The network operator I visited is renewing its village substations. It needs an oil-immersed distribution transformer, 600 a year: 10 kV to 400 V, three phases, 50 Hz, 250 kVA, vector group Dyn11. Line voltage varies, so the ratio must adjust by 2.5% and 5% either way, with the unit isolated but not opened.

It stands outdoors behind a fence, in rain and from -25 to +40 °C, often fully loaded, without fans. The top oil may rise by 60 K. Nobody will come to change a drying agent. On rare visits, with the unit isolated, staff read the oil level, take the oil's temperature and draw a sample. Excess pressure must vent by itself at 20 to 35 kPa.

The bay takes 1500 mm long, 950 mm wide and 1400 mm high. The crane lorry lifts the filled unit, at most 1350 kg. The repair shop has a 1-tonne hoist: core and windings must leave the tank in one lift, still connected.

Their standards fix these:
- losses of at most 400 W idle and a further 3200 W at full load
- impedance 4%, within a tenth of that
- a dead short on the 400 V side for 2 s
- 75 kV impulse and 35 kV for one minute on the 10 kV side
- 10 kV terminals at least 125 mm apart and from earthed metal in air, with 240 mm of creepage

These interfaces are given:
- M16 anchors on a 660 x 660 mm square
- cover holes for their spare bushings: 74 mm for 10 kV, 45 mm for 400 V, 28 mm for the neutral
- terminal studs: M12 for 10 kV, M20 for 400 V, M12 for neutral and earth
- G3/4 thread at the drain, for their oil rig

The designer's answer:

**What the oil does when it warms**

I start with the oil, because the ban on drying agents decides the tank. About 256 litres go in. Oil gains some 0.072% a kelvin net of the tank, so from sealing at 45 °C to a mean of 95 °C it swells by 256 x 0.00072 x 50 = 9.2 litres.

A conservator would take that up, but it breathes and needs a dryer. A sealed gas cushion needs none. To stay under 35 kPa with the mean oil at 80 °C, it needs about 36 litres, a layer over 90 mm deep under the cover. The inner ends of the 10 kV bushings reach only 88 mm below the cover's top, so they would stand in gas. I therefore fill the tank completely and let its walls breathe. Rigid pressed radiators would cool, but they would not swell.

The walls are folded from 1.5 mm steel into hollow fins, 600 high and 185 deep, with 6 mm of oil inside and a 45 mm pitch. There are 19 on each side and 8 on each end. Their faces alone give 54 x 2 x 0.6 x 0.185 = 12 m², so 3600 W leave at 300 W/m². I estimate that the fins take up 35 litres a bar; 9.2 litres then raise 0.26 bar, which is where the relief valve opens. With the oil's own head the fins bear about 0.32 bar and an estimated 210 MPa, against a yield of 235. That is tight. Thicker sheet would give less, so I keep 1.5 mm and ask for a pressure and cycling test. If they take a set, more fins and a softer relief spring are needed.

**Core and coils**

The core has three limbs, stepped in seven widths inside a 160 mm circle, with 181 cm² of net steel. With 35 turns for 231 V, each turn carries 6.6 V, and the flux density is 6.6 / (4.44 x 50 x 0.0181) = 1.64 T.

For the low-voltage coil I compare bar with foil. Two layers of bar would need a conductor of about 19 x 7 mm, stiff to wind, and its current could not shift when the taps change the other coil's height. That mismatch pushes the coils endwise in a short. Foil 360 x 0.37 lets the current shift. It carries 361 / 133 = 2.7 A/mm².

The high-voltage coil is 2.12 mm wire in ten layers. The middle tap uses 1516 turns, a ratio of 43.3, and a step of 38 turns is 2.5%. Load loss is 3 x 8.33² x 7.7 = 1.6 kW in the wire and 3 x 361² x 0.00334 = 1.3 kW in the foil; with bars and stray loss I estimate 3.1 kW. The 14 mm main duct between the coils and the coils' own thickness give about 4.1% reactance, and with 1.24% resistance the impedance is 4.3%.

Laminated pressboard rings back both ends of every winding. Blocks at the clamps, pads at the yokes and beams beyond the yokes' ends carry their thrust.

**One lift for the repair shop**

A core bolted to the tank's floor would need every lead undone before the cover came off. I hang the core and coils from the cover on four M16 studs instead. Cover and active part come to about 730 kg. The feet also rest on rubber cushions, squeezed from 10 to 8 mm, so that only the cover has a hard seat. Four tapered floor pins guide the feet in and leave 1.5 mm of play. Packs of loose copper foil join the risers from the coil bars to the low-voltage stems and take up movement.

**Changing taps without opening**

Links under the oil would mean opening the cover. I use a hand switch through the cover: three rows of six contacts, with a sprung copper bridge across two neighbours in each row. The handle lifts 12 mm out of its notch, turns 15 degrees a step and drops. Left between notches, it holds the rain cap 0.5 mm above its thread, so the cap cannot be refitted over a half-made contact.

**The fittings on top**

Level gauge, relief valve and filler share one column, the highest point of the oil. A blue marker fills three windows when the tank is full and leaves them when the float drops 40 mm. The relief spring presses with 15 N on a lip of 27 mm mean diameter: 15 / 573 mm² = 26 kPa.

The cover closes on an 8 mm gasket that steel stops hold at 6 mm, under 40 M10 bolts. Stainless strips between the low-voltage holes break the magnetic ring that 361 A would otherwise heat. A copper strap bonds cover to tank across the gasket.

**How it is made**

At 600 a year there are 32,400 fins, so a corrugator folds the walls. It folds flat walls only, and separate bent posts make the corners. Pan, cover, hooks and gussets are laser-cut, and bent where needed; the tank's steel seams are MAG-welded. Core strips are sheared and stacked. The 5400 bushing claws a year justify die casting, which asks for draft and a cored hollow. The 10,800 fixed contacts are cold-headed. The gauge's tube and head and the switch's body, handle and cap are aluminium, turned and, where needed, milled. Lead holders are routed from densified wood, and they split along the leads or are open forks, so that nothing has to be threaded. Porcelain is turned or pressed, then fired. I buy the ball valve, float, weld studs, O-rings, circlip, ring terminals and fasteners.

Assembly runs in this order:
1. Weld, leak-test and paint the tank and cover.
2. Stack the lower yoke and limbs, clamp them, lower the coils on and wedge them.
3. Close the top yoke, fit bars and lead holders, and dry the whole.
4. Fit bushings and switch to the cover, hang the active part on it and connect the leads.
5. Lower it all into the tank and bolt down.
6. Fit the gauge, fill in a vacuum chamber, as the fins would not bear 1 bar from outside, seal and test.

**Check against the brief**

- Size: met, 1319 x 829 x 1234 mm over fin rods and gauge, in a bay of 1500 x 950 x 1400.
- Mass: met, about 1200 kg of 1350 by my own tally, 6% more than a maker's 1130 kg for a similar unit. I specify the tally and size the lifting hooks for it, 5.9 kN on each of two, and the first unit must be weighed.
- Single lift under 1 tonne: met, about 730 kg.
- Ratio steps: met, five places of 2.5%.
- Vector group: met. Coil A lies between terminals A and B, so its 400 V phase leads A by 30 degrees: Dyn11.
- Losses: estimated at 390 W and 3100 W, close under both limits; to be tested.
- Impedance: 4.3% by calculation against a ceiling of 4.4%; to be tested.
- Oil rise and full load at +40 °C: to be tested.
- Cold: at -25 °C the fins are drawn inward at an estimated 200 MPa; to be tested.
- Rain: the cover's openings are gasketed, capped or welded; tightness to be tested.
- Relief: 26 kPa by calculation, inside the band; to be tested.
- Short circuit: the foil carries 9000 / 133 = 68 A/mm² and warms by about 60 K in 2 s. Its mechanical strength is to be tested. A short to neutral puts 9000 / 84 = 107 A/mm² through the thread of the M12 stem, some 60 x (107 / 68)² = 149 K; whether its seals bear that must be worked out. If the whole 9 kA returned through the bond strap, one of 30 x 2 mm would survive but pass 400 °C, and rubber and oil that close could catch fire. So the strap is 4 mm thick: at 9000 / 120 = 75 A/mm² it warms by only 60 x (75 / 68)² = 73 K, for a little more copper.
- Impulse and one-minute tests: to be done.
- Air clearance: met, 200 - 24 = 176 mm between terminal washers and about 160 mm to the claw studs, against 125. Creepage: met, about 290 mm against 240.
- Drying agent: none. Level, temperature pocket and sampling valve: provided. Below a mean of about 27 °C the drain would suck in air, as 256 x 0.00072 x 18 / 35 = 0.09 bar cancels the oil's head there. I must ask the operator whether staff can sample it warm.
- Anchors, cover holes, studs and drain thread: met, with 18 mm holes on 660 x 660 mm; 74, 45 and 28 mm; M20 for 400 V and M12 for the rest; G3/4. The 10 kV bushings are held by three claws where the standard pattern has four, so a spare fits the hole but uses this cover's claws.

The terminals are bare and rely on the fence.

design.py (build123d, millimetres) builds the pieces and their assembly, and ends with product, the parts list, where each made piece names the folder of its shop programs. Its other words: bodies: what moves as one, the first standing still; joins: how the copies of a body hold; joints: a tree, each at 0 in the pose drawn; after: joints that move first; holds_by: the pair that keeps a setting, or hand, or load; stops: copies that meet at the end of a range; springs: their two ends; order: each copy with the way it comes from, and how far; show: about six seconds of the product at work; comes_out: pulls right out; yearly: how many are made in a year; spec: the ratings, loads, sizes and flows of such a product; tools: tool points with their payload; harnesses: wires and cables with their ends, holds and runs, cut to length; fills: oil, gas, sand, potting or vacuum in a vessel, not drawn. Part 1 of 5:

FILE: design.py
"""Sealed oil-immersed distribution transformer, 250 kVA, 10/0.4 kV, Dyn11.

The tank lies along y with the oil gauge at -y; high voltage (HV) is at -x, low voltage (LV) at +x.
"""
from functools import cache
from math import asin, atan2, cos, degrees, hypot, radians, sin, sqrt, tan
from types import SimpleNamespace

from build123d import *


# ---- Base and tank
BASE_H, BASE_W, BASE_T, BASE_L = 80, 43, 5, 716
BASE_FLANGE, BASE_SLOPE, BASE_ROOT_R, BASE_TOE_R = 8, 0.1, 8, 4  # rolled channel No. 8 of GB/T 706
BASE_BACK = 307
BASE_GAUGE, ANCHOR_D, TOW_D = 660, 18, 30  # standard track gauge 660 x 660, for M16 anchors
TANK_W, TANK_L = 440, 930
TANK_T, POST_T = 5, 4
FLOOR_Z = BASE_H + TANK_T
PAN_H, FLOOR_LIP = 160, 6  # the floor stands out under the ends' fillet welds
RIB_W, RIB_T, RIB_DROP, GUSSET_LEG, GUSSET_TOE = 40, 15, 45, 30, 3  # a frame in the pan, lower than the tips of the floor pins, takes the thrust of the fin walls
POST_LEG, POST_R = 40, 6
FIN_Z = BASE_H + PAN_H
FIN_H, FIN_DEPTH, FIN_PITCH, FIN_TIP_R, FIN_ROOT_R = 600, 185, 45, 3, 1.5
FIN_T, FIN_GAP = 1.5, 6  # this sheet stays elastic until the relief valve opens
FIN_W = FIN_GAP + 2 * FIN_T
FIN_RAMP, FIN_PINCH, FIN_CRIMP, FIN_SEAM = 22, 1.2, 2, 0.5  # the ends are pressed shut sheet on sheet and edge-welded, with a short land
SIDE_FINS, END_FINS = 19, 8
WALL_LAP, WALL_SEAM = 5, 28
SIDE_WALL_L, END_WALL_L = TANK_L - 2 * WALL_SEAM, TANK_W - 2 * (POST_R + POST_T)
FIN_REACH = FIN_T + FIN_DEPTH
FIN_ROD_D, FIN_ROD_OVER, FIN_ROD_INSET, FIN_ROD_EDGE = 8, 6, 3, 1.5
BURN_IN = 0.03
FIN_TOP = FIN_Z + FIN_H
RIM_TOP, RIM_BAND_H, RIM_BAND_R = 911, 65, 8
RIM_W, RIM_T, RIM_SEAM_Y = 50, 8, 340  # flat bars on a band of the same thickness, which is bent in two halves
RIM_Z = RIM_TOP - RIM_T
POST_H = RIM_Z - RIM_BAND_H - FIN_Z
PAN_W, PAN_L = TANK_W - 2 * TANK_T, TANK_L - 2 * TANK_T
FLOOR_LIP_W = PAN_W - 3 * TANK_T
MOUTH_W, MOUTH_L = TANK_W - 2 * RIM_T, TANK_L - 2 * RIM_T
HOOK_Y, HOOK_Z, HOOK_T = 438, 853, 12
HOOK_REACH, HOOK_H, HOOK_THROAT, HOOK_THROAT_AT, HOOK_THROAT_H = 86, 41, 22, 55, 20
HOOK_LIP, HOOK_TIP_R, HOOK_BACK_R = 3, 6, 18
HOOK_HEEL, HOOK_HEEL_H, HOOK_SNIPE = 32, RIM_Z - HOOK_Z - HOOK_H, 7  # behind the skirt it rises to the rim, which takes its moment
STOP_W, STOP_H, STOP_AT, SIDE_STOP_L, END_STOP_L = 8, 6, 44, 1000, 490  # steel stop that limits the gasket's squeeze
GASKET_W, GASKET_T, GASKET_AT = 12, 8, 10
PIN_X, PIN_D, PIN_H, PIN_TIP, PIN_TAPER = 145, 20, 150, 6, 20  # the floor pins centre the active part before its feet and clamps reach the ribs
PIN_HOLE, PIN_SINK = 23, 33  # a foot finds its pins from 13 off
DRAIN_X, DRAIN_Z, NIPPLE_D, NIPPLE_L, NIPPLE_SPIGOT, NIPPLE_SHOULDER = 100, 110, 30, 40, 26, 22
EARTH_Y, EARTH_Z, EARTH_BOSS_D, EARTH_BOSS_H, EARTH_L = 380, 160, 30, 10, 30  # stud M12
LABEL_W, LABEL_H, LABEL_T, LABEL_Z, LABEL_EDGE, LABEL_R, LABEL_M, HOLDER_T = 150, 110, 1, 750, 8, 4, 4, 4
G34, G34_PITCH = 26.441, 1.814  # pipe thread G3/4
PLUG_GASKET_D, PLUG_GASKET_BORE = 32, 23.5  # it stays in the undercut of its plug
VALVE_L, VALVE_DEEP, VALVE_AF, VALVE_BORE, VALVE_BALL, VALVE_STEM, VALVE_H, VALVE_REACH = 62, 14, 32, 20, 28, 8, 48, 92

# ---- Cover
COVER_W, COVER_L, COVER_T = 552, 1042, 6
SKIRT_H, SKIRT_R = 25, 7.5
CORNER_GAP, CORNER_RELIEF, CORNER_START, CORNER_FULL = 0.5, 1.5, 4, 70  # the end lips close over the side lips and are welded to them; no bead is drawn
PLATE_W, PLATE_L = COVER_W - 2 * (SKIRT_R + COVER_T), COVER_L - 2 * (SKIRT_R + COVER_T)
COVER_Z = RIM_TOP + STOP_H
COVER_TOP = COVER_Z + COVER_T
SIDE_BOLTS, SIDE_BOLT_PITCH, END_BOLTS, END_BOLT_PITCH, BOLT_HOLE = 14, 75, 8, 70, 12
BOLT_X, BOLT_Y = (END_BOLTS - 1) * END_BOLT_PITCH / 2, (SIDE_BOLTS - 1) * SIDE_BOLT_PITCH / 2
LUG_X, LUG_Y, LUG_W, LUG_H, LUG_T, LUG_EYE, LUG_EYE_Z, LUG_CORNER = 112, 370, 65, 72, 10, 28, 41, 10
POCKET_D, POCKET_BORE, POCKET_DEPTH, POCKET_COLLAR, POCKET_SEAT, POCKET_TOP, POCKET_M = 22, 14, 85, 30, 12, 26, 24
POCKET_PITCH, POCKET_FLOOR, POCKET_END_R = 2, 5, 3
POCKET_CAP_H, POCKET_CAP_DEEP, POCKET_CAP_R = 22, 19, 2
SHEET_GASKET, SHEET_GASKET_SET = 3, 2.5  # nitrile sheet, free and squeezed
BOND_AT, BOND_W, BOND_T, BOND_PAD_D, BOND_PAD_T = (1.5 * END_BOLT_PITCH, BOLT_Y), 30, 4, 26, 6  # 120 mm2 of copper warm by only 73 K when they bear 9 kA for 2 s

# ---- Bushings; heights count from the top of the cover
HV_X, HV_PITCH, HV_STEM_M = -132, 200, 12
HV_HOLE, HV_TAIL_D, HV_TAIL, HV_BORE = 74, 70, 55, 30  # bushing 24/250: tank hole 74
HV_FOOT_D, HV_FOOT_Z, HV_BEAD_D, HV_BODY_D, HV_NECK_D, HV_NECK_Z = 100, 25, 75, 65, 37, 183
HV_SHED_D, HV_SHED_Z, HV_SHED_PITCH, HV_SHEDS = 114, 70, 40, 3
HV_SHED_RIM, HV_SHED_DROOP, HV_SHED_H, HV_SHED_EDGE_R, HV_SHED_ROOT_R = 7, 5, 16, 3, 5
HV_WAIST_D, HV_WAIST_R, HV_BEAD_Z, HV_BEAD_H, HV_BEAD_R, HV_FOOT_R, HV_NECK_H = 67, 1.5, 33, 8, 3, 5, 6
HV_TAIL_R, HV_THROAT_D, HV_THROAT_Z, HV_BORE_TOP, HV_BORE_R = 6, 14, 158, 143, 10
HV_CAP_D, HV_CAP_Z, HV_CAP_EDGES, HV_TOP, HV_STEM_END = 54, 206, (8, 11), 250, 88
TAIL_DISC_D, TAIL_DISC_T, TAIL_DISC_BORE, TAIL_SPIGOT_D, TAIL_SPIGOT_H = 50, 10, 12.5, HV_BORE - 1.5, 12
TAIL_GROOVE_W, TAIL_GROOVE_H, TAIL_KEY_W, TAIL_KEY_H = 21, 7, 20, 6  # a groove across the porcelain takes the key of the disc
TAIL_SLOT_W, TAIL_SLOT_H = 18.3, 5  # it takes the flats of the soldered tail nut, so that a cable cannot turn the stem
TAIL_WAY_X, TAIL_WAY_D = 15, 8  # oil rises into the bushing through these
HV_GASKET_D, HV_GASKET_T, HV_GASKET_SET = 88, 5, 4  # narrow and thick, so that 1.5 kN on each claw seats it
GASKET_INSET = 2  # the porcelain shades its gasket
LUG_TONGUE = 1  # one thickness for all sizes
LINE_LUG = SimpleNamespace(eye=18, hole=13, reach=21, barrel=5.5, barrel_l=6, bore=3.6)  # ring terminals after DIN 46234
TAP_LUG = SimpleNamespace(eye=11, hole=6.5, reach=16, barrel=5.5, barrel_l=6, bore=3.6)
CLAWS, CLAW_CIRCLE, CLAW_H, CLAW_STUD_L = 3, 123, 36, 50
STUD_COLLAR_D, STUD_COLLAR_H, STUD_NECK_D, STUD_NECK_H = 11.5, 3, 7.9, 5  # ISO 13918 RD M10 as welded; the collar fits inside the claw
CLAW_LEG = ((0, -3, 12, 20, 2, 8), (16, -5, 12.6, 22, 2, 9), (HV_FOOT_Z, -7, 13, 28, 3, 11))  # height, from x, to x, width, front and back radius
CLAW_NOSE = ((HV_FOOT_Z, -22, 13, 28, 4, 11), (CLAW_H, -22.5, 13.5, 30, 4, 11))
CLAW_HEEL, CLAW_RELIEF, CLAW_HOLE = 8, 15, 12.4  # the sole rises from the heel at this angle, and the hole lets the claw rock 3 degrees
CLAW_HOLLOW_LOW, CLAW_HOLLOW_HIGH, CLAW_HOLLOW_H, CLAW_HOLLOW_TO, CLAW_HOLLOW_R, CORE_DRAFT = 12, 17, 30, 7.5, 2, 2
SEAL_T, SEAL_SET = 6, 5  # stem seal, free and squeezed
CAP_GAP, CAP_PLAY, CAP_CONE, PORCELAIN_R = 1, 1.5, 2.5, 1.5
LV_X, LV_PITCH, NEUTRAL_Y = 140, 120, 220
LV = SimpleNamespace(m=20, hole=45, spigot=43, foot_d=70, foot_z=18, neck_d=46, shed_z=38, top=54, top_d=42,
                     cap_d=46, cap_z=82, cap_r=3, seal_d=34, collar=30, stem_top=154, stem_end=66)  # bushing 1/630
NEUTRAL = SimpleNamespace(m=12, hole=28, spigot=26, foot_d=50, foot_z=14, neck_d=32, shed_z=32, top=44, top_d=32,
                          cap_d=36, cap_z=70, cap_r=4, seal_d=24, collar=19, stem_top=127, stem_end=58)  # bushing 1/250
LV_FOOT_SLOPE, LV_SHED_RIM, LV_SHED_DROOP, LV_SHED_EDGE_R, LV_BLEND_R = 3, 5, 1, 2, 3
SLIT_W = 8  # slits between the LV holes, welded shut with stainless, leave no magnetic ring round one phase
CUSHION_T, CUSHION_PLAY, INNER_H, INNER_RECESS, COLLAR_H, COLLAR_IN = 2, 1.2, 20, 8, 12, 6
STEM_PLAY, SPIGOT_GAP, INNER_R, COLLAR_PLAY = 2, 2, 4, 1
INNER_TOP = -COVER_T - CUSHION_T
COLLAR_Z = INNER_TOP - INNER_H + COLLAR_IN - COLLAR_H

# ---- Oil gauge with relief valve; heights count from the top of the cover
GAUGE_Y, GAUGE_D, GAUGE_TOP = -387, 44, 311
GAUGE_PITCH = 1.5  # of all its large threads
SOCKET_D, SOCKET_BASE, SOCKET_TOP, SOCKET_M, SOCKET_BORE = 62, 5, 16, 56, 32
GAUGE_FOOT_D, GAUGE_FOOT_Z, GAUGE_FOOT_TOP, GAUGE_FOOT_R, GAUGE_FOOT_BORE = 68, 9, 22, 2, GAUGE_D + 0.2
GAUGE_GASKET_D, GAUGE_GASKET_BORE = 53, 34
FOOT_SCREW_M, FOOT_SCREW_Z, FOOT_SCREW_ANGLE = 5, 13, 210
TUBE_Z = SOCKET_TOP + SHEET_GASKET_SET
FOOT_THREAD_TOP = TUBE_Z - 1  # the bore above the thread's relief centres the gasket
WINDOWS, WINDOW_Z, WINDOW_H, WINDOW_DEEP, WINDOW_ANGLE = 3, 179, 27, 7, 200
GAUGE_BORE, GLASS_SEAT_D = 30, 37
GUIDE_Z, GUIDE_SEAT_D, GUIDE_T, GUIDE_PLAY, GUIDE_WAYS, GUIDE_WAY_D, GUIDE_WAY_R = 133, 32, 2, 0.3, 5, 8.5, 9.5
CLIP_T, CLIP_W, CLIP_OFFSET, CLIP_LUG, CLIP_GAP, CLIP_EYE, CLIP_GROOVE_D, CLIP_GROOVE_W = 1.2, 3.2, 0.6, 5.4, 6.6, 2.5, 33.7, 1.3  # circlip DIN 472 32 x 1.2
GLASS_D, GLASS_BORE, GLASS_L, GLASS_GASKET, GLASS_GASKET_SET = 36, 31, 98, 3, 2.4
LEDGE_Z = WINDOW_Z - GLASS_GASKET_SET  # the lower gasket fills its seat up to the sills, so that rain runs off
TUBE_TOP = LEDGE_Z + GLASS_L + 2 * GLASS_GASKET_SET
HEAD_D, HEAD_Z, HEAD_M, HEAD_TAPER, HEAD_SCREWS, HEAD_SCREW_M, HEAD_SCREW_Z = 50, 267, 42, 3, 4, 4, 275
TUBE_SHOULDER = HEAD_Z - 1.5 * GAUGE_PITCH
HEAD_MOUTH_D, HEAD_MOUTH_TOP = HEAD_M + 0.5, HEAD_Z + 2.5  # it clears the run-out of the tube's thread
HOOD_D, HOOD_Z, HOOD_T, HOOD_R = 55, 281, 3, 4
HOOD_M, HOOD_BORE, HOOD_THREAD_Z, HEAD_TOP = 45, 51, 299, GAUGE_TOP - HOOD_T  # its skirt hangs over the vents and is open only downward
NECK_D, NECK_BORE, SLOPE_Z, NECK_Z, NECK_TOP = 42, 37, 278, 283, 298  # the head slopes in to this neck, so that water runs off
SEAT_Z, SEAT_BORE, SEAT_D, GUTTER_Z = 290, 26, 28, 288.5  # a raised lip in a gutter that the vents drain; its bore is the filler
FACING_D, FACING_BORE, FACING_T, FACING_SET = 33, 21, 1.5, 1.3  # nitrile of 50 Shore A; the spring bears through it alone, and follows its set
RELIEF_D, RELIEF_T, RELIEF_WELL, RELIEF_LIFT = 36, 3, 17, 4  # the neck guides it
VENTS, VENT_D, VENT_Z = 6, 8, 292
RELIEF_Z = SEAT_Z + FACING_SET
RELIEF_H = HEAD_TOP - RELIEF_LIFT - RELIEF_Z
RELIEF_SPRING = dict(wire=1.2, outer=16, active_coils=4, free_length=24.5, fitted_length=HEAD_TOP - RELIEF_Z - RELIEF_T)  # 15 N, 26 kPa
FLOAT_D, FLOAT_L, FLOAT_NECK, FLOAT_ROD_D, FLOAT_GRIP, FLOAT_DROP = 24, 80, 8, 3, 6, 40
MARKER_D, MARKER_H, MARKER_BORE, MARKER_FLOOR = 25, 35, 22, 6
MARKER_DRAIN_D, MARKER_DRAIN_R = 5, 7.5  # the cup empties when the oil falls
FLOAT_ROD_L, FLOAT_ROD_EDGE = FLOAT_GRIP + GUIDE_T + FLOAT_DROP + MARKER_FLOOR, 0.4

# ---- Off-circuit tap switch; heights count from the top of the cover
SWITCH_Y, SWITCH_CAP_D, SWITCH_CAP_H, SWITCH_CAP_R = -85, 76, 53, 5
SWITCH_CAP_DEEP, SWITCH_CAP_THREAD = 49, 12  # a handle left between two notches holds the cap above its thread
FLANGE_D, FLANGE_T, FLANGE_CIRCLE, FLANGE_HOLE = 110, 6, 94, 8
FLANGE_RING, FLANGE_CORD, FLANGE_GROOVE, FLANGE_GROOVE_W = 42, 3, 2.4, 4
SPIGOT_D, SPIGOT_L, BARREL_M, BARREL_PITCH, BARREL_TOP = 36, 18, 70, 1.5, 15
CROWN_D, CROWN_BORE, CROWN_FLOOR, CROWN_TOP, NOTCH_Z, NOTCH_W, TOOTH_TOP = 64, 52, 18, 36, 19, 4.3, 30
SHAFT_D, SHAFT_PLAY, SHAFT_TOP, SHAFT_COLLAR_D, SHAFT_COLLAR_T, SHAFT_SEAT_Z = 14, 0.06, 54, 20, 2.2, 15
SHAFT_COLLAR_Z = SHAFT_SEAT_Z + 0.3  # end play for the drilled pin holes; the contact springs hold the rotor up against the spigot
SHAFT_SEALS, SHAFT_RING, SHAFT_CORD, SHAFT_GROOVE_W, SEAL_LEAD, SEAL_LEAD_L = (6, -8), 10.5, 2, 2.7, 0.7, 2
CROSS_PIN_D, PIN_SLOT_W, SHIM_D, SHIM_T = 4, 4.4, 20, 1
HANDLE_D, HANDLE_HUB, HUB_Z, HANDLE_TOP, HANDLE_WELL, HANDLE_LIFT, HANDLE_PIN_Z = 50, 26, 33, 54, 20.5, 12, 49
WING_SPAN, WING_W, WING_Z, WING_ROOT_R = 64, 10, CROWN_TOP + 2, 4.5  # 1.4 N m take 26 N on each wing
POINTER_D, POINTER_L, POINTER_Z, POINTER_PRESS = 4, 24, 21.5, 0.03
HANDLE_SPRING = dict(wire=1, outer=17, active_coils=4, free_length=36, fitted_length=21)  # 8 N, 14 N when lifted
SHIM_Z = HANDLE_PIN_Z - CROSS_PIN_D / 2 - SHIM_T
HANDLE_SPRING_Z = SHIM_Z - HANDLE_SPRING["fitted_length"]
TAPS, TAP_STEP, CONTACT_R = 5, 15, 70
CONTACT_D, CONTACT_H, CONTACT_EDGE, CONTACT_M, CONTACT_L = 12, 5, 1.5, 6, 21
KNURL_D, KNURL_L, CONTACT_HOLE = 7, 5.5, 6.9  # the knurled neck is pressed into the disc and takes the torque of the nuts
SECTORS = (60, 180, 300)  # the middles of the contact rows of phases A, B and C
DISC_D, DISC_T, DISC_TOP = 204, 8, -54
PILLAR_D, PILLAR_R, PILLAR_L, PILLAR_M, PILLAR_THREAD, PILLAR_RECESS = 16, 90, -COVER_T - DISC_TOP, 6, 18, 2
BRIDGE_L, BRIDGE_W, BRIDGE_H, BRIDGE_SEAT, BRIDGE_SEAT_D, BRIDGE_PLAY = 28, 11, 8, 2, 8.5, 0.3
BRIDGE_R, BRIDGE_Z = CONTACT_R * cos(radians(TAP_STEP / 2)), DISC_TOP + CONTACT_H
ROTOR_Z, ROTOR_T, ROTOR_HUB, ROTOR_TOP, ROTOR_PIN_Z, ROTOR_PIN_L = -46, 20, 32, -SPIGOT_L - 0.1, -23, 30
ROTOR_WEB_D, ROTOR_ARM_W, ROTOR_WALL, ROTOR_ROOT_R, ROTOR_POCKET_TOP = 44, 16, 4, 5.5, BRIDGE_Z + BRIDGE_H + 2
CONTACT_SPRING = dict(wire=1, outer=8, active_coils=5, free_length=18, fitted_length=14)  # 24 N
ROTOR_SPRING_TOP = BRIDGE_Z + BRIDGE_H - BRIDGE_SEAT + CONTACT_SPRING["fitted_length"]
TAP_END = TAP_STEP * (TAPS - 1) / 2

# ---- Core and clamps
PACKETS = ((155, 39), (145, 67), (130, 93), (115, 111), (95, 128), (70, 143), (40, 154))  # strip width, stack over all
CORE_W, CORE_T = PACKETS[0][0], PACKETS[-1][1]
LIMB_CORNERS = [(thickness / 2, width / 2) for width, thickness in PACKETS]
LIMB_PITCH, LIMB_H, CORE_SHEET = 300, 410, 0.27
FOOT_L, FOOT_W, FOOT_T, PAD_T = 330, 60, 10, 3
RUBBER_X, RUBBER_W, RUBBER_T, RUBBER_SET = 60, 32, 10, 8  # the hangers are set to the tank's measured depth, and these cushions take up the rest
FOOT_Z = FLOOR_Z + RUBBER_SET
STEP_BLOCK_T, STEP_BLOCK_R = 20, 3.2
LOWER_YOKE_Z = FOOT_Z + FOOT_T + PAD_T + CORE_W / 2
YOKE_SPAN = LIMB_H + CORE_W
UPPER_YOKE_Z = LOWER_YOKE_Z + YOKE_SPAN
CORE_Z = LOWER_YOKE_Z + YOKE_SPAN / 2
LINER_T, LINER_L = 3, 750
CLAMP_H, CLAMP_W, CLAMP_T, CLAMP_L = 100, 50, 5, 820
CLAMP_X, CLAMP_TOP = CORE_T / 2 + LINER_T, UPPER_YOKE_Z + CLAMP_H / 2
ROD_X, HANGER_Y, HANGER_L, TIE_L, CROSS_Y, CROSS_Z = 108, BASE_GAUGE / 2, 150, 520, 390, 22  # the cross bolts take 20 N m
TIE_SLEEVE_D, TIE_SLEEVE_BORE, TIE_SLEEVE_L = 18, 12.1, 460  # short of the upper clamp, so that the rods press the coils
CLAMP_RIB_T, CLAMP_RIB_SPAN, CLAMP_RIB_SNIPE = 5, 56, 8  # a rib on each side of a tie rod
YOKE_BAND_Y, YOKE_BAND_T, BAND_NOTCH_W, BAND_NOTCH_X = (LIMB_PITCH - CLAMP_RIB_SPAN) / 2, 2, 30, 138  # glass tape round both clamps in each window
CLAMP_LUG_Y, CLAMP_LUG_W, CLAMP_LUG_H, CLAMP_LUG_EYE_Z = 380, 50, 55, 28  # for the crane, before the cover is on
BOSS_D, BOSS_H = 32, PAD_T + (CORE_W - CLAMP_H) / 2
STRAP_X, STRAP_Y, STRAP_Z, STRAP_W, STRAP_T = PACKETS[4][1] / 2, 280, 10, 20, 0.5

# ---- Coils: 35 turns of foil 360 x 0.37 inside 1592 turns of wire 2.12 (1516 on the middle tap); 6.6 V a turn, 1.64 T
# The wire is wound against the foil's sense, so that the HV start and the LV finish are in phase. It starts at the top of the first of
# nine layers of 160 turns. The tenth, outermost layer rises through taps 6, 4 and 2, a break, and taps 3, 5 and 7, with 38 turns a step;
# tap 7 is the finish. Impedance 4.3%; losses 390 W and 3100 W.
LV_TURNS, LV_FOIL, LV_FOIL_W, LV_INNER, LV_BUILD = 35, 0.37, 360, 6, 16  # 13 turns lie inside the coil's own two ducts
LV_MARGIN = 10  # the 0.08 paper between turns runs this far past both edges of the foil, and board strips of the foil's thickness fill it out
LV_H = LV_FOIL_W + 2 * LV_MARGIN
HV_LAYERS, LAYER_TURNS, STEP_TURNS, HV_WIRE, WIRE_OVER = 10, 160, 38, 2.12, 2.22  # the wire bare and over its enamel
LAYER_PAPER, OUTER_PAPER, HV_H = 0.6, 0.4, 380  # the paper bears 2.1 kV between layers and runs 12 past the end turns
HV_TURNS = (HV_LAYERS - 1) * LAYER_TURNS + (TAPS - 1) * STEP_TURNS
HV_BUILD = round(HV_LAYERS * WIRE_OVER + (HV_LAYERS - 1) * LAYER_PAPER + OUTER_PAPER)
LAYER_END, STEP_H = LAYER_TURNS * WIRE_OVER / 2, STEP_TURNS * WIRE_OVER
LV_DUCT, LV_DUCT_W, LV_DUCT_WAVES, LV_DUCT_ARC, START_BULGE, FINISH_BULGE = 5, 160, 6, 105, 3, 5  # crescents outside the core's windows
COIL_XS = (-LV_DUCT, START_BULGE + LV_DUCT + FINISH_BULGE)  # ducts and bars draw the coils out to these two centres; the main duct is 14 all round
BANDS, COIL_BANDS, BAND_PITCH, BAND_W, LIMB_BAND_T, COIL_BAND_T = 5, 4, 85, 25, 0.75, 0.5  # glass tape on the limbs, shrink tape on the coils
WRAP_R, WRAP_T, WRAP_SEAM, BARRIER_T = 83, 2, 44, 2  # a coil goes over its banded limb with 2.3 of play all round
STAY_W, STAY_T, STAY_TIP, STAY_STEPS = 10, 2.5, 60, (0, 3)  # it is then wedged by strips driven in over these steps of the limb
DUCT, DUCT_BOARD_T, DUCT_WAVES, DUCT_ARC, DUCT_CREST_R = 6, 1, 10, 175, 4  # each oil duct is two half shells of corrugated board
LV_R = WRAP_R + WRAP_T
LV_DUCT_R, BARRIER_R = LV_R + LV_INNER, LV_R + LV_BUILD + DUCT
HV_R = BARRIER_R + BARRIER_T + DUCT
YOKE_GAP, RING_PLAY, RING_NOTCH_W = 5, 0.4, 10  # the ducts open into free oil at both yokes; the HV start comes out through the notch
RING_SLOT_FROM, RING_SLOT_TO = 19, 58  # the angles between which the LV end rings are slotted over the coil's ducts
PHASE_BOARD_T, PHASE_BOARD_W, PHASE_BOARD_PLAY, SPACER_W = 3, 190, 3, 16
SPACER_T = (LIMB_PITCH - PHASE_BOARD_T) / 2 - HV_R - HV_BUILD - COIL_BAND_T
COIL_H = LIMB_H - 2 * YOKE_GAP
LV_RING_T, HV_RING_T = (COIL_H - LV_H) / 2, (COIL_H - HV_H) / 2
BLOCK_W, BLOCK_ANGLE, BLOCK_ARCH = 30, 30, 10  # each end ring is backed every 60 degrees: by four blocks under the clamps and by two pads
BLOCK_FROM, LONG_BLOCK_FROM = 80, 73  # from the coil's HV and LV centre; both reach over the foil's first turn
YOKE_PAD_L, YOKE_PAD_W = 38, 20  # shimmed to the window's measured height
BEAM_L, BEAM_W, BEAM_H, BEAM_TIP = 230, 60, (CORE_W - CLAMP_H) / 2, 15
BLOCK_H = YOKE_GAP + BEAM_H

# ---- Bars and leads
BAR_W, BAR_T, BAR_HOLE, NEUTRAL_W = 40, 5, 13.5, 30  # bar end 40
BAR_GAP = BAR_W + 2
START_X, FINISH_X, STAR_X, RISER_X = 81, 106, 153, 180  # inner faces of the bars
START_Z, FINISH_Z, STAR_Z, LAP_Z = 686, 673.5, 715, 752  # centre lines of the bars
BAR_LINER_T = 1
LAP_ZS = (LAP_Z, LAP_Z + BAR_W)
TAB_Z = COVER_TOP + COLLAR_Z - BAR_T / 2
FLEX_FOIL, FLEX_Z, RISER_TOP, FLEX_BOW_Z, FLEX_BOW, FLEX_R = 0.2, 821, 841, 850, 12, 8  # packs of loose foils lead from the risers to the stems
CLEAT_T, CLEAT_FROM, CLEAT_BOLT_Y = 20, 88, 160
BAR_CLEAT_L, CLEAT_TONGUE, STRIP_T, STRIP_L, STRIP_SCREWS = 520, 35, 15, 120, (-38, 38)
STRIP_HOLE, STRIP_SINK, STRIP_PILOT, STRIP_PILOT_L = 5.5, 10, 3.5, 30  # for wood screws 5 x 45
LEAD_CLEAT_L, LEAD_CLEAT_TO, LEAD_X, LINK_X = 620, 195, -160, -188
LEAD_HOLE, BUNDLE_HOLE, MOUTH_EASE = 4, 12.5, 2  # cleat and brackets part along the leads, which are laid in from the side and lightly squeezed
KEEPER_L, KEEPER_M, KEEPER_BOLT_YS = 650, 6, (240, 80, -30, -210)
NUT_WEB, NUT_WINDOW_L, NUT_WINDOW_W, NUT_WINDOW_R = 12, 12, 26, 3.5  # the keepers' nuts lie in windows, where a spanner reaches them
BRACKET_FROM, BRACKET_TO, BRACKET_L, BRACKET_BOLT_Y, BRACKET_Z = 95, 180, 210, 16, CLAMP_TOP - CLAMP_H + CLAMP_T
ARM_YS, ARM_FROM, ARM_STEP_X, ARM_EYE_X, ARM_H, ARM_HEAD, ARM_R, ARM_SCREWS = (85, -255), 140, 60, 35, 28, 32, 6, (102, 125)
FORK_SEAT, FORK_FLARE, FORK_TIP_R = 13, 16, 2.5
TAP_HOLES = [(LEAD_X, y) for y in (275, -70, -275)]
START_HOLES = [(LEAD_X, y) for y in (312, 40, -240)]
FINISH_HOLES = [(LEAD_X, y) for y in (120, -140, -312)]
TAP_EXIT_PITCH, TAP_ROW, LINE_EXIT_Y = 18, (4, 3, 7, 5, 2, 6), 92  # the tap leads run up the coil side by side in this order
TAP_HEIGHTS = {6: -LAYER_END, 4: STEP_H - LAYER_END, 2: 2 * STEP_H - LAYER_END, 3: LAYER_END - 2 * STEP_H, 5: LAYER_END - STEP_H, 7: LAYER_END}
START_R = HV_R + WIRE_OVER
START_ANGLE = 180 - degrees(asin(LINE_EXIT_Y / START_R))
LUG_ANGLES = [(150, 210), (135, 75), (225, 115)]  # how the start and finish leads leave each HV stem

LIMB_YS = (LIMB_PITCH, 0, -LIMB_PITCH)
HV_YS = (HV_PITCH, 0, -HV_PITCH)
LV_YS = (LV_PITCH, 0, -LV_PITCH)

# ---- Standard parts, by thread
PITCH = {3: 0.5, 4: 0.7, 5: 0.8, 6: 1, 8: 1.25, 10: 1.5, 12: 1.75, 16: 2, 20: 2.5}
FLATS = {6: 10, 8: 13, 10: 16, 12: 18, 16: 24, 20: 30}
BOLT_HEAD = {6: 4, 8: 5.3, 10: 6.4, 12: 7.5, 16: 10}
NUT = {6: 5.2, 8: 6.8, 10: 8.4, 12: 10.8, 16: 14.8}
THIN_NUT = {6: 3, 12: 6, 16: 8, 20: 10}
LOCK_NUT = {8: 9.2, 12: 14.4, 16: 19.6}
WASHER = {6: 1.6, 8: 1.6, 10: 2, 12: 2.5, 16: 3, 20: 3}
WASHER_RING = {6: (12, 6.4), 8: (16, 8.4), 10: (20, 10.5), 12: (24, 13), 16: (30, 17), 20: (37, 21)}
LOCK_WASHER = {6: 1.6, 10: 2.2, 12: 2.5, 16: 3.5}
LOCK_WASHER_RING = {6: (11.8, 6.5), 10: (18.1, 11.1), 12: (21.1, 13.1), 16: (27.4, 17)}
SPRING_PIN = (0.8, 0.75, 0.48)  # ISO 8752, size 4: wall, taper, slot
STUD_L, STUD_FLANGE_D, STUD_RUN_OUT = 16, 7.5, 2  # ISO 13918 PT M6
LEAD_IN, EDGE = 1.3, 1  # chamfer at the start of a turned thread; chamfer or radius of other turned edges
UNDERCUT_W, UNDERCUT_IN, UNDERCUT_OUT = {1.5: 2.5, 2: 4}, 0.5, {1.5: 2.3, 2: 3}  # thread reliefs by pitch: width, and diameters after DIN 76
CLEAR = {4: 4.5, 6: 6.6, 8: 9, 10: 11, 12: 13.5, 16: 18, 20: 21}
CONTACT_LUG_Z = DISC_TOP - DISC_T - THIN_NUT[6]
OVER_YOKE_Z = COVER_TOP + CONTACT_LUG_Z - 4  # the tap leads cross the yoke level with their terminals

UP = (Align.CENTER, Align.CENTER, Align.MIN)
DOWN = (Align.CENTER, Align.CENTER, Align.MAX)


# ---- Shapes that many pieces share
def spaced(count, pitch):
    return [(i - (count - 1) / 2) * pitch for i in range(count)]


def polar(radius, angle):
    return radius * cos(radians(angle)), radius * sin(radians(angle))


def outline(*corners):
    """A closed outline; a third number rounds that corner."""
    with BuildSketch() as sketch:
        with BuildLine():
            Polyline(*[c[:2] for c in corners], close=True)
        make_face()
        for u, v, radius in [c for c in corners if len(c) == 3]:
            fillet(sketch.vertices().sort_by_distance((u, v, 0))[0], radius)
    return sketch.sketch


def folded(path, thickness, radius):
    """The edge of a sheet that is bent along a centre line, with that inside radius."""
    with BuildSketch() as sketch:
        with BuildLine():
            FilletPolyline(*path, radius=radius + thickness / 2)
        trace(line_width=thickness)
    return sketch.sketch


def channel(height, width, wall):
    """A channel's section, its back on the second axis."""
    with BuildSketch() as sketch:
        Rectangle(width, height, align=(Align.MIN, Align.CENTER))
        with Locations((wall, 0)):
            Rectangle(width, height - 2 * wall, align=(Align.MIN, Align.CENTER), mode=Mode.SUBTRACT)
    return sketch.sketch


def wedge(radius, arc):
    return outline((0, 0), polar(radius, -arc / 2), polar(radius, arc / 2))


def turned(*profile):
    with BuildPart() as part:
        revolve(Plane.XZ * outline(*profile), Axis.Z)
    return part.part


def outer_thread(m, pitch, shoulder, end):
    """The corners of a turned thread, from the relief at its shoulder up to its end."""
    neck, top = (m - UNDERCUT_OUT[pitch]) / 2, shoulder + UNDERCUT_W[pitch]
    return (neck, shoulder), (neck, top), (m / 2, top), (m / 2, end - LEAD_IN), (m / 2 - LEAD_IN, end)


def inner_thread(m, pitch, floor, mouth):
    """The corners of a thread in a bore, from the relief at its floor down to its mouth."""
    groove, low = (m + UNDERCUT_IN) / 2, floor - UNDERCUT_W[pitch]
    return (groove, floor), (groove, low), (m / 2, low), (m / 2, mouth)


def ring(outer, bore, height):
    with BuildPart() as part:
        Cylinder(outer / 2, height, align=UP)
        Hole(bore / 2)
    return part.part


def slab(x, y, z):
    with BuildPart() as part:
        Box(x, y, z, align=UP)
    return part.part


def rod(diameter, length, edge=0):
    with BuildPart() as part:
        Cylinder(diameter / 2, length, align=UP)
        if edge:
            chamfer(part.edges().filter_by(GeomType.CIRCLE), edge)
    return part.part


def radial(z, angle, radius=0):
    """A place whose z axis points outward from the upright axis."""
    return Pos(0, 0, z) * Rot(0, 0, angle) * Pos(radius, 0, 0) * Rot(0, 90, 0)


# ---- Standard and bought parts
def hexagon(flats, height):
    edge = 0.062 * flats
    crown = turned((0, 0), (flats / 2, 0), (0.58 * flats, edge), (0.58 * flats, height - edge), (flats / 2, height), (0, height))
    with BuildPart() as part:
        with BuildSketch():
            RegularPolygon(flats / 2, 6, major_radius=False)
        extrude(amount=height)
        add(crown, mode=Mode.INTERSECT)
    return part.part


@cache
def make_bolt(m, length):
    with BuildPart() as bolt:
        Cylinder(m / 2, length, align=DOWN)
        chamfer(bolt.edges().sort_by(Axis.Z)[0], 0.6)
        add(hexagon(FLATS[m], BOLT_HEAD[m]))
    return bolt.part


@cache
def make_nut(m, thin=False):
    with BuildPart() as nut:
        add(hexagon(FLATS[m], THIN_NUT[m] if thin else NUT[m]))
        Hole(m / 2)
    return nut.part


@cache
def make_lock_nut(m):
    collar = 0.47 * FLATS[m]
    with BuildPart() as nut:
        add(make_nut(m))
        add(turned((m / 2, NUT[m]), (collar, NUT[m]), (collar, LOCK_NUT[m], 0.07 * FLATS[m]), (m / 2, LOCK_NUT[m])))
    return nut.part


@cache
def make_washer(m):
    return ring(*WASHER_RING[m], WASHER[m])


@cache
def make_lock_washer(m):
    outer, bore = LOCK_WASHER_RING[m]
    with BuildPart() as washer:
        add(ring(outer, bore, LOCK_WASHER[m]))
        with Locations(Location((outer / 2, 0, LOCK_WASHER[m] / 2), (30, 0, 0))):
            Box(outer / 2, 0.5, 4 * LOCK_WASHER[m], mode=Mode.SUBTRACT)
    return washer.part


@cache
def make_studding(m, length):
    with BuildPart() as studding:
        Cylinder(m / 2, length, align=DOWN)
        chamfer(studding.edges().filter_by(GeomType.CIRCLE), 0.6)
    return studding.part


@cache
def make_set_screw(m, length):
    with BuildPart() as screw:
        Cylinder(m / 2, length, align=DOWN)
        chamfer(screw.edges().sort_by(Axis.Z)[0], 0.12 * m)
        with BuildSketch():
            RegularPolygon(m / 4, 6, major_radius=False)
        extrude(amount=-0.39 * length, mode=Mode.SUBTRACT)
    return screw.part


@cache
def make_plate_screw():
    with BuildPart() as screw:
        add(turned((0, -6), (1.5, -6), (2, -5.5), (2, 0), (4, 0), (4, 3.1, 1.7), (0, 3.1)))
        with Locations((0, 0, 3.1)):
            Box(4.2, 0.9, 3.6, mode=Mode.SUBTRACT)
            Box(0.9, 4.2, 3.6, mode=Mode.SUBTRACT)
    return screw.part


@cache
def make_strip_screw():
    with BuildPart() as screw:
        add(turned((0, -45), (0.2, -45), (2.5, -39), (2.5, -2.5), (5, 0), (0, 0)))
        Box(5, 1, 4, mode=Mode.SUBTRACT)
        Box(1, 5, 4, mode=Mode.SUBTRACT)
    return screw.part


@cache
def make_o_ring(bore, cord):
    with BuildPart() as seal:
        Torus((bore + cord) / 2, cord / 2)
    return seal.part


def make_pointer_pin():
    return rod(POINTER_D, POINTER_L, 0.3)


def make_shim():
    return ring(SHIM_D, SHAFT_D, SHIM_T)


def make_circlip():
    r = CLIP_GROOVE_D / 2
    eye_r, eye_x = r - CLIP_LUG / 2, (CLIP_GAP + CLIP_LUG) / 2
    with BuildPart() as clip:
        with BuildSketch():
            Circle(r)
            with Locations((0, -CLIP_OFFSET)):
                Circle(r - CLIP_W + CLIP_OFFSET, mode=Mode.SUBTRACT)
            Rectangle(CLIP_GAP + 2 * CLIP_LUG, r, align=(Align.CENTER, Align.MAX))
            Circle(r, mode=Mode.INTERSECT)
            Circle(r - CLIP_LUG, mode=Mode.SUBTRACT)
            Rectangle(CLIP_GAP, CLIP_GROOVE_D, align=(Align.CENTER, Align.MAX), mode=Mode.SUBTRACT)
            with Locations((0, -sqrt(eye_r ** 2 - eye_x ** 2))), GridLocations(2 * eye_x, 0, 2, 1):
                Circle(CLIP_EYE / 2, mode=Mode.SUBTRACT)
        extrude(amount=CLIP_T)
    return clip.part


def make_spring_pin(diameter, length):
    wall, taper, slot = SPRING_PIN
    with BuildPart() as pin:
        with Locations((0, 0, -length / 2)):
            Cylinder(diameter / 2, length)
            chamfer(pin.edges().filter_by(GeomType.CIRCLE), taper, 0.5 * wall)
            Cylinder(diameter / 2 - wall, length, mode=Mode.SUBTRACT)
        with Locations((0, -diameter / 2, -length / 2)):
            Box(slot, diameter, length, mode=Mode.SUBTRACT)
    return pin.part


@cache
def make_short_stud():
    flange = STUD_FLANGE_D / 2
    return turned((0, 0), (flange, 0), (flange, 1), (2.7, 1), (2.7, STUD_RUN_OUT), (3, STUD_RUN_OUT), (3, STUD_L - 0.6), (2.4, STUD_L), (0, STUD_L))


@cache
def make_claw_stud():
    collar, neck = STUD_COLLAR_D / 2, STUD_NECK_D / 2
    return turned((0, 0), (collar, 0), (collar, STUD_COLLAR_H, EDGE), (neck, STUD_COLLAR_H), (neck, STUD_NECK_H), (5, STUD_NECK_H + EDGE),
                  (5, CLAW_STUD_L - EDGE), (5 - EDGE, CLAW_STUD_L), (0, CLAW_STUD_L))


@cache
def make_plug():
    r = G34 / 2
    with BuildPart() as plug:
        add(turned((0, -16), (r - 1.3, -16), (r, -14.7), (r, -2.7), (r - 1.5, -2.7), (r - 1.5, 0), (16, 0), (16, 3.5), (15.5, 4), (0, 4)))
        with BuildSketch(Plane.XY.offset(4)):
            RegularPolygon(6, 6, major_radius=False)
        extrude(amount=-9, mode=Mode.SUBTRACT)
    return plug.part


def ring_terminal(size):
    with BuildPart() as lug:
        with BuildSketch():
            Circle(size.eye / 2)
            Rectangle(size.reach - size.barrel_l, size.barrel, align=(Align.MIN, Align.CENTER))
            Circle(size.hole / 2, mode=Mode.SUBTRACT)
        extrude(amount=LUG_TONGUE)
        with Locations(radial(size.barrel / 2, 0, size.reach)):
            Cylinder(size.barrel / 2, size.barrel_l, align=DOWN)
            Hole(size.bore / 2, size.barrel_l - LUG_TONGUE)
    return lug.part


@cache
def make_lead_lug():
    return ring_terminal(LINE_LUG)


@cache
def make_tap_lug():
    return ring_terminal(TAP_LUG)


def make_drain_valve():
    with BuildPart() as body:
        Cylinder(VALVE_BALL / 2 + 2.5, VALVE_L - 2 * VALVE_DEEP - 1, rotation=(0, 90, 0))
        chamfer(body.edges().filter_by(GeomType.CIRCLE), 1.5)
        for side in (-1, 1):
            with BuildSketch(Plane.YZ.offset(side * VALVE_L / 2)):
                RegularPolygon(VALVE_AF / 2, 6, major_radius=False)
            extrude(amount=-side * (VALVE_DEEP + 1))
        Cylinder(VALVE_STEM / 2 + 3.5, 0.66 * VALVE_H, align=UP)
        Cylinder(VALVE_BORE / 2, VALVE_L, rotation=(0, 90, 0), mode=Mode.SUBTRACT)
        with GridLocations(VALVE_L - VALVE_DEEP, 0, 2, 1):
            Cylinder(G34 / 2, VALVE_DEEP, rotation=(0, 90, 0), mode=Mode.SUBTRACT)
        Sphere(VALVE_BALL / 2 + 0.15, mode=Mode.SUBTRACT)
        Cylinder(VALVE_STEM / 2 + 0.1, VALVE_H, align=UP, mode=Mode.SUBTRACT)
    return body.part


def make_drain_lever():
    low, thick, wide = 0.66 * VALVE_H + 0.3, 0.05 * VALVE_H + 0.5, 1.6 * VALVE_STEM + 3
    with BuildPart() as handle:
        Sphere(VALVE_BALL / 2)
        Cylinder(VALVE_STEM / 2, low + 2 * thick + 2, align=UP)
        Cylinder(VALVE_BORE / 2, VALVE_L, rotation=(0, 90, 0), mode=Mode.SUBTRACT)
        with BuildSketch(Plane.XZ):  # a cranked strip
            with BuildLine():
                lever = Polyline((-wide / 2, low + thick / 2), (wide * 0.7, low + thick / 2), (wide * 0.7 + 0.3 * VALVE_H, VALVE_H - thick), (VALVE_REACH - 1, VALVE_H - thick))
            trace(lever, thick)
        extrude(amount=wide / 2, both=True)
        with BuildSketch(Plane.YZ.offset(wide * 0.7 + 0.36 * VALVE_H)):  # its sleeve
            with Locations((0, VALVE_H - thick)):
                RectangleRounded(wide + 3, 2 * thick, 0.9 * thick)
        extrude(amount=VALVE_REACH - wide * 0.7 - 0.36 * VALVE_H)
        with BuildSketch(Plane.XY.offset(low + thick)):  # the stem's nut
            RegularPolygon(0.8 * VALVE_STEM, 6, major_radius=False)
        extrude(amount=0.55 * VALVE_STEM)
    return handle.part


def make_float():
    r, bottom = FLOAT_D / 2, -FLOAT_NECK - FLOAT_L
    return turned((0, bottom), (r, bottom, 4), (r, -FLOAT_NECK, 4), (4, -FLOAT_NECK), (4, 0), (FLOAT_ROD_D / 2, 0), (FLOAT_ROD_D / 2, -FLOAT_GRIP - 2), (0, -FLOAT_GRIP - 2))


# ---- Tank
def base_section():
    rise = BASE_SLOPE * (BASE_W - BASE_T) / 2
    flange = [(0, 0), (BASE_W, 0), (BASE_W, BASE_FLANGE - rise, BASE_TOE_R), (BASE_T, BASE_FLANGE + rise, BASE_ROOT_R)]
    return outline(*flange, *[(y, BASE_H - z, *radius) for y, z, *radius in reversed(flange)])


@cache
def make_base_channel():
    with BuildPart() as base:
        extrude(Plane.YZ * base_section(), BASE_L / 2, both=True)
        with Locations(*[(x, 0, BASE_H / 2) for x in spaced(2, BASE_GAUGE)]):
            Cylinder(TOW_D / 2, 3 * BASE_T, rotation=(90, 0, 0), mode=Mode.SUBTRACT)
        with Locations(*[(x, BASE_GAUGE / 2 - BASE_BACK, 0) for x in spaced(2, BASE_GAUGE)]):
            Cylinder(ANCHOR_D / 2, 3 * BASE_FLANGE, mode=Mode.SUBTRACT)
    return base.part


def make_pan():
    x, z = (TANK_W - TANK_T) / 2, TANK_T / 2
    with BuildPart() as pan:
        extrude(Plane.XZ * folded([(-x, PAN_H), (-x, z), (x, z), (x, PAN_H)], TANK_T, TANK_T), TANK_L / 2, both=True)
        Box(FLOOR_LIP_W, TANK_L + 2 * FLOOR_LIP, TANK_T, align=UP)
    return pan.part


def make_pan_end():
    x = PAN_W / 2
    with BuildPart() as end:
        extrude(Plane.XZ * outline((-x, PAN_H), (-x, TANK_T, TANK_T), (x, TANK_T, TANK_T), (x, PAN_H)), TANK_T / 2, both=True)
    return end.part


def make_drain_end():
    with BuildPart() as end:
        add(make_pan_end())
        with Locations(Location((DRAIN_X, 0, DRAIN_Z - BASE_H), (90, 0, 0))):
            Hole(NIPPLE_SPIGOT / 2 + 0.2)
    return end.part


@cache
def make_corner_post():
    """The corrugator folds flat walls only, so the corners are strips of their own"""
    mid = -POST_T / 2
    with BuildPart() as post:
        extrude(folded([(-POST_LEG, mid), (mid, mid), (mid, -POST_LEG)], POST_T, POST_R), POST_H, dir=(0, 0, 1))
    return post.part


def fin_root(side, inset):
    """The blends in which the sheet turns from the wall into a fold."""
    face, radius = FIN_T - inset, FIN_ROOT_R + inset
    with BuildPart() as root:
        for half, z in side:
            with BuildSketch(Plane.XY.offset(z)):
                with Locations((0, face + radius)):
                    Rectangle(2 * (half + radius), radius, align=(Align.CENTER, Align.MAX))
                    with GridLocations(2 * (half + radius), 0, 2, 1):
                        Circle(radius, mode=Mode.SUBTRACT)
        loft(ruled=True)
    return root.part


@cache
def fin(inset):
    """One fold of the wall, or with an inset of one sheet, the oil in it."""
    half, reach = FIN_W / 2 - inset, FIN_REACH - inset
    seam = FIN_SEAM if inset else 0
    lower = [(FIN_T - inset, seam), (half - FIN_PINCH, FIN_CRIMP + seam), (half, FIN_RAMP)]
    side = lower + [(x, FIN_H - z) for x, z in reversed(lower)]
    with BuildPart() as fold:
        extrude(Plane.XZ * outline(*side, *[(-x, z) for x, z in reversed(side) if x]), reach, dir=(0, 1, 0))
        with BuildSketch():
            RectangleRounded(2 * half, 2 * reach, FIN_TIP_R - inset)
        extrude(amount=FIN_H, mode=Mode.INTERSECT)
        add(fin_root(side[1:-1], inset))
    return fold.part


def fin_wall(count, length):
    outside, inside = fin(0), fin(FIN_T)
    with BuildPart() as wall:
        with Locations((0, FIN_T / 2, FIN_H / 2)):
            Box(length, FIN_T, FIN_H + 2 * WALL_LAP)
        with GridLocations(FIN_PITCH, 0, count, 1):
            add(outside)
            add(inside, mode=Mode.SUBTRACT)
    return wall.part


@cache
def make_side_wall():
    return fin_wall(SIDE_FINS, SIDE_WALL_L)


@cache
def make_end_wall():
    return fin_wall(END_FINS, END_WALL_L)


def fin_rod(count):
    with BuildPart() as tie:
        Cylinder(FIN_ROD_D / 2, (count - 1) * FIN_PITCH + 2 * FIN_ROD_OVER, rotation=(0, 90, 0))
        chamfer(tie.edges().filter_by(GeomType.CIRCLE), FIN_ROD_EDGE)
    return tie.part


@cache
def make_side_rod():
    return fin_rod(SIDE_FINS)


@cache
def make_end_rod():
    return fin_rod(END_FINS)


@cache
def make_side_rib():
    return slab(PAN_L, RIB_W, RIB_T)


@cache
def make_end_rib():
    return slab(PAN_W - 2 * RIB_W, RIB_W, RIB_T)


@cache
def make_rib_gusset():
    with BuildPart() as gusset:
        extrude(outline((0, 0), (-GUSSET_LEG, 0), (-GUSSET_LEG, -GUSSET_TOE), (-GUSSET_TOE, -GUSSET_LEG), (0, -GUSSET_LEG)), RIB_T, dir=(0, 0, 1))
    return gusset.part

def rim_band_path():
    """From one seam along a side and round an end to the other seam."""
    x, y = (TANK_W - RIM_T) / 2, (TANK_L - RIM_T) / 2
    return [(x, RIM_SEAM_Y), (x, -y), (-x, -y), (-x, -RIM_SEAM_Y)]


@cache
def make_rim_band():
    with BuildPart() as band:
        extrude(folded(rim_band_path(), RIM_T, RIM_BAND_R), RIM_BAND_H / 2, both=True)
    return band.part


def rim_bar(length, bolts, pitch, bolt_line):
    """The bolt line counts from the tank's mouth."""
    with BuildPart() as rim:
        Box(length, RIM_W, RIM_T, align=(Align.CENTER, Align.MIN, Align.MIN))
        with Locations((0, bolt_line)), GridLocations(pitch, 0, bolts, 1):
            Hole(BOLT_HOLE / 2)
    return rim.part


@cache
def make_side_rim():
    return rim_bar(MOUTH_L + 2 * RIM_W, SIDE_BOLTS, SIDE_BOLT_PITCH, BOLT_X - MOUTH_W / 2)


@cache
def make_end_rim():
    return rim_bar(MOUTH_W, END_BOLTS - 2, END_BOLT_PITCH, BOLT_Y - MOUTH_L / 2)


@cache
def make_side_stop():
    return slab(SIDE_STOP_L, STOP_W, STOP_H)


@cache
def make_end_stop():
    return slab(END_STOP_L, STOP_W, STOP_H)


@cache
def make_hook():
    top = HOOK_H + HOOK_HEEL_H
    blank = outline((0, HOOK_LIP), (HOOK_THROAT_AT, HOOK_LIP), (HOOK_THROAT_AT, 0), (HOOK_REACH, 0, HOOK_TIP_R), (HOOK_REACH, HOOK_H, HOOK_BACK_R),
                    (HOOK_HEEL + HOOK_HEEL_H, HOOK_H), (HOOK_HEEL, top), (HOOK_SNIPE, top), (0, top - HOOK_SNIPE))
    with BuildPart() as hook:
        extrude(Plane.XZ * blank, HOOK_T / 2, both=True)
        with BuildSketch(Plane.XZ):
            with Locations((HOOK_THROAT_AT, 0)):
                SlotOverall(2 * HOOK_THROAT_H, HOOK_THROAT, rotation=90)
        extrude(amount=HOOK_T, both=True, mode=Mode.SUBTRACT)
    return hook.part


@cache
def make_floor_pin():
    return turned((0, 0), (PIN_D / 2, 0), (PIN_D / 2, PIN_H - PIN_TAPER), (PIN_TIP / 2, PIN_H), (0, PIN_H))


def make_drain_nipple():
    r, spigot, bore, thread = NIPPLE_D / 2, NIPPLE_SPIGOT / 2, VALVE_BORE / 2, G34 / 2
    return turned((bore, -TANK_T), (spigot, -TANK_T), (spigot, 0), (r, 0), (r, NIPPLE_SHOULDER), (thread, NIPPLE_SHOULDER),
                  (thread, NIPPLE_L - LEAD_IN), (thread - LEAD_IN, NIPPLE_L), (bore, NIPPLE_L))


def make_earth_stud():
    top = EARTH_BOSS_H + EARTH_L
    return turned((0, 0), (EARTH_BOSS_D / 2, 0), (EARTH_BOSS_D / 2, EARTH_BOSS_H), (6, EARTH_BOSS_H), (6, top - LEAD_IN), (6 - LEAD_IN, top), (0, top))


def label(thickness, hole):
    with BuildPart() as plate:
        with BuildSketch():
            RectangleRounded(LABEL_H, LABEL_W, LABEL_R)
            with GridLocations(LABEL_H - 2 * LABEL_EDGE, LABEL_W - 2 * LABEL_EDGE, 2, 2):
                Circle(hole / 2, mode=Mode.SUBTRACT)
        extrude(amount=thickness)
    return plate.part


def make_plate_holder():
    return label(HOLDER_T, LABEL_M)


def make_rating_plate():
    return label(LABEL_T, CLEAR[LABEL_M])


@cache
def make_plug_gasket():
    return ring(PLUG_GASKET_D, PLUG_GASKET_BORE, SHEET_GASKET)


def make_cover_gasket():
    wide, long = MOUTH_W + 2 * GASKET_AT, MOUTH_L + 2 * GASKET_AT
    with BuildPart() as gasket:
        with BuildSketch():
            RectangleRounded(wide + 2 * GASKET_W, long + 2 * GASKET_W, GASKET_W + 4)
            RectangleRounded(wide, long, 4, mode=Mode.SUBTRACT)
        extrude(amount=GASKET_T)
    return gasket.part


# ---- Cover
COVER_BOLTS = [(x, y) for x in (-BOLT_X, BOLT_X) for y in spaced(SIDE_BOLTS, SIDE_BOLT_PITCH)]
COVER_BOLTS += [(x, y) for y in (-BOLT_Y, BOLT_Y) for x in spaced(END_BOLTS - 2, END_BOLT_PITCH)]
LV_HOLES = [(NEUTRAL_Y, NEUTRAL.hole), *[(y, LV.hole) for y in LV_YS]]
SLIT_Y, SLIT_L = (NEUTRAL_Y - LV_PITCH) / 2, NEUTRAL_Y + LV_PITCH
COVER_HOLES = [
    *[(x, y, BOLT_HOLE) for x, y in COVER_BOLTS],
    *[(HV_X, y, HV_HOLE) for y in HV_YS],
    *[(LV_X, y, hole) for y, hole in LV_HOLES],
    (0, SWITCH_Y, SPIGOT_D + 0.5),
    (0, GAUGE_Y, SOCKET_BORE),
    (0, -GAUGE_Y, POCKET_D + 0.5),
]


def lip_section():
    """A lip of the skirt, bent down from the edge of the flat plate."""
    x, z = SKIRT_R + COVER_T / 2, -COVER_T / 2
    with BuildSketch() as section:
        add(folded([(-x, z), (x, z), (x, -SKIRT_H)], COVER_T, SKIRT_R))
        split(bisect_by=Plane.YZ)
    return Plane.XZ * section.sketch


def side_lip():
    with BuildPart() as lip:
        extrude(lip_section(), PLATE_L / 2 - CORNER_RELIEF, both=True)
        with Locations((SKIRT_R + COVER_T / 2, 0, -SKIRT_H)):
            Box(COVER_T, COVER_L - 2 * (COVER_T + CORNER_GAP), SKIRT_H - SKIRT_R - COVER_T, align=UP)
    return lip.part


def end_lip():
    """It widens through the first degrees of its bend, so that the corners come out round."""
    with BuildPart() as corners:
        for angle in range(-10, 81, 30):
            with BuildSketch(Plane((0, 0, -SKIRT_R - COVER_T), (0, 1, 0), (cos(radians(angle)), 0, -sin(radians(angle))))):
                with Locations((PLATE_W / 2 + CORNER_START + (SKIRT_R + COVER_T - CORNER_START) * angle / CORNER_FULL, SKIRT_R / 2)):
                    Rectangle(SKIRT_H, SKIRT_H, align=(Align.MIN, Align.MIN))
        loft()
        mirror(about=Plane.XZ)
    with BuildPart() as lip:
        extrude(lip_section(), COVER_W / 2, both=True)
        add(corners.part, mode=Mode.SUBTRACT)
    return lip.part


def make_cover():
    with BuildPart() as cover:
        Box(PLATE_W, PLATE_L, COVER_T, align=DOWN)
        for turn in (0, 180):
            add(Rot(0, 0, turn) * Pos(PLATE_W / 2, 0) * side_lip())
            add(Rot(0, 0, turn + 90) * Pos(PLATE_L / 2, 0) * end_lip())
        with BuildSketch():
            for x, y, diameter in COVER_HOLES:
                with Locations((x, y)):
                    Circle(diameter / 2)
            with Locations((LV_X, SLIT_Y)):
                Rectangle(SLIT_W, SLIT_L)
        extrude(amount=-COVER_T, mode=Mode.SUBTRACT)
    return cover.part


def slit_strip(pitch, next_hole):
    """It fills the slit from a phase's hole to the next hole along y."""
    with BuildPart() as strip:
        with BuildSketch():
            Rectangle(SLIT_W, pitch, align=(Align.CENTER, Align.MIN))
            Circle(LV.hole / 2, mode=Mode.SUBTRACT)
            with Locations((0, pitch)):
                Circle(next_hole / 2, mode=Mode.SUBTRACT)
        extrude(amount=COVER_T)
    return strip.part
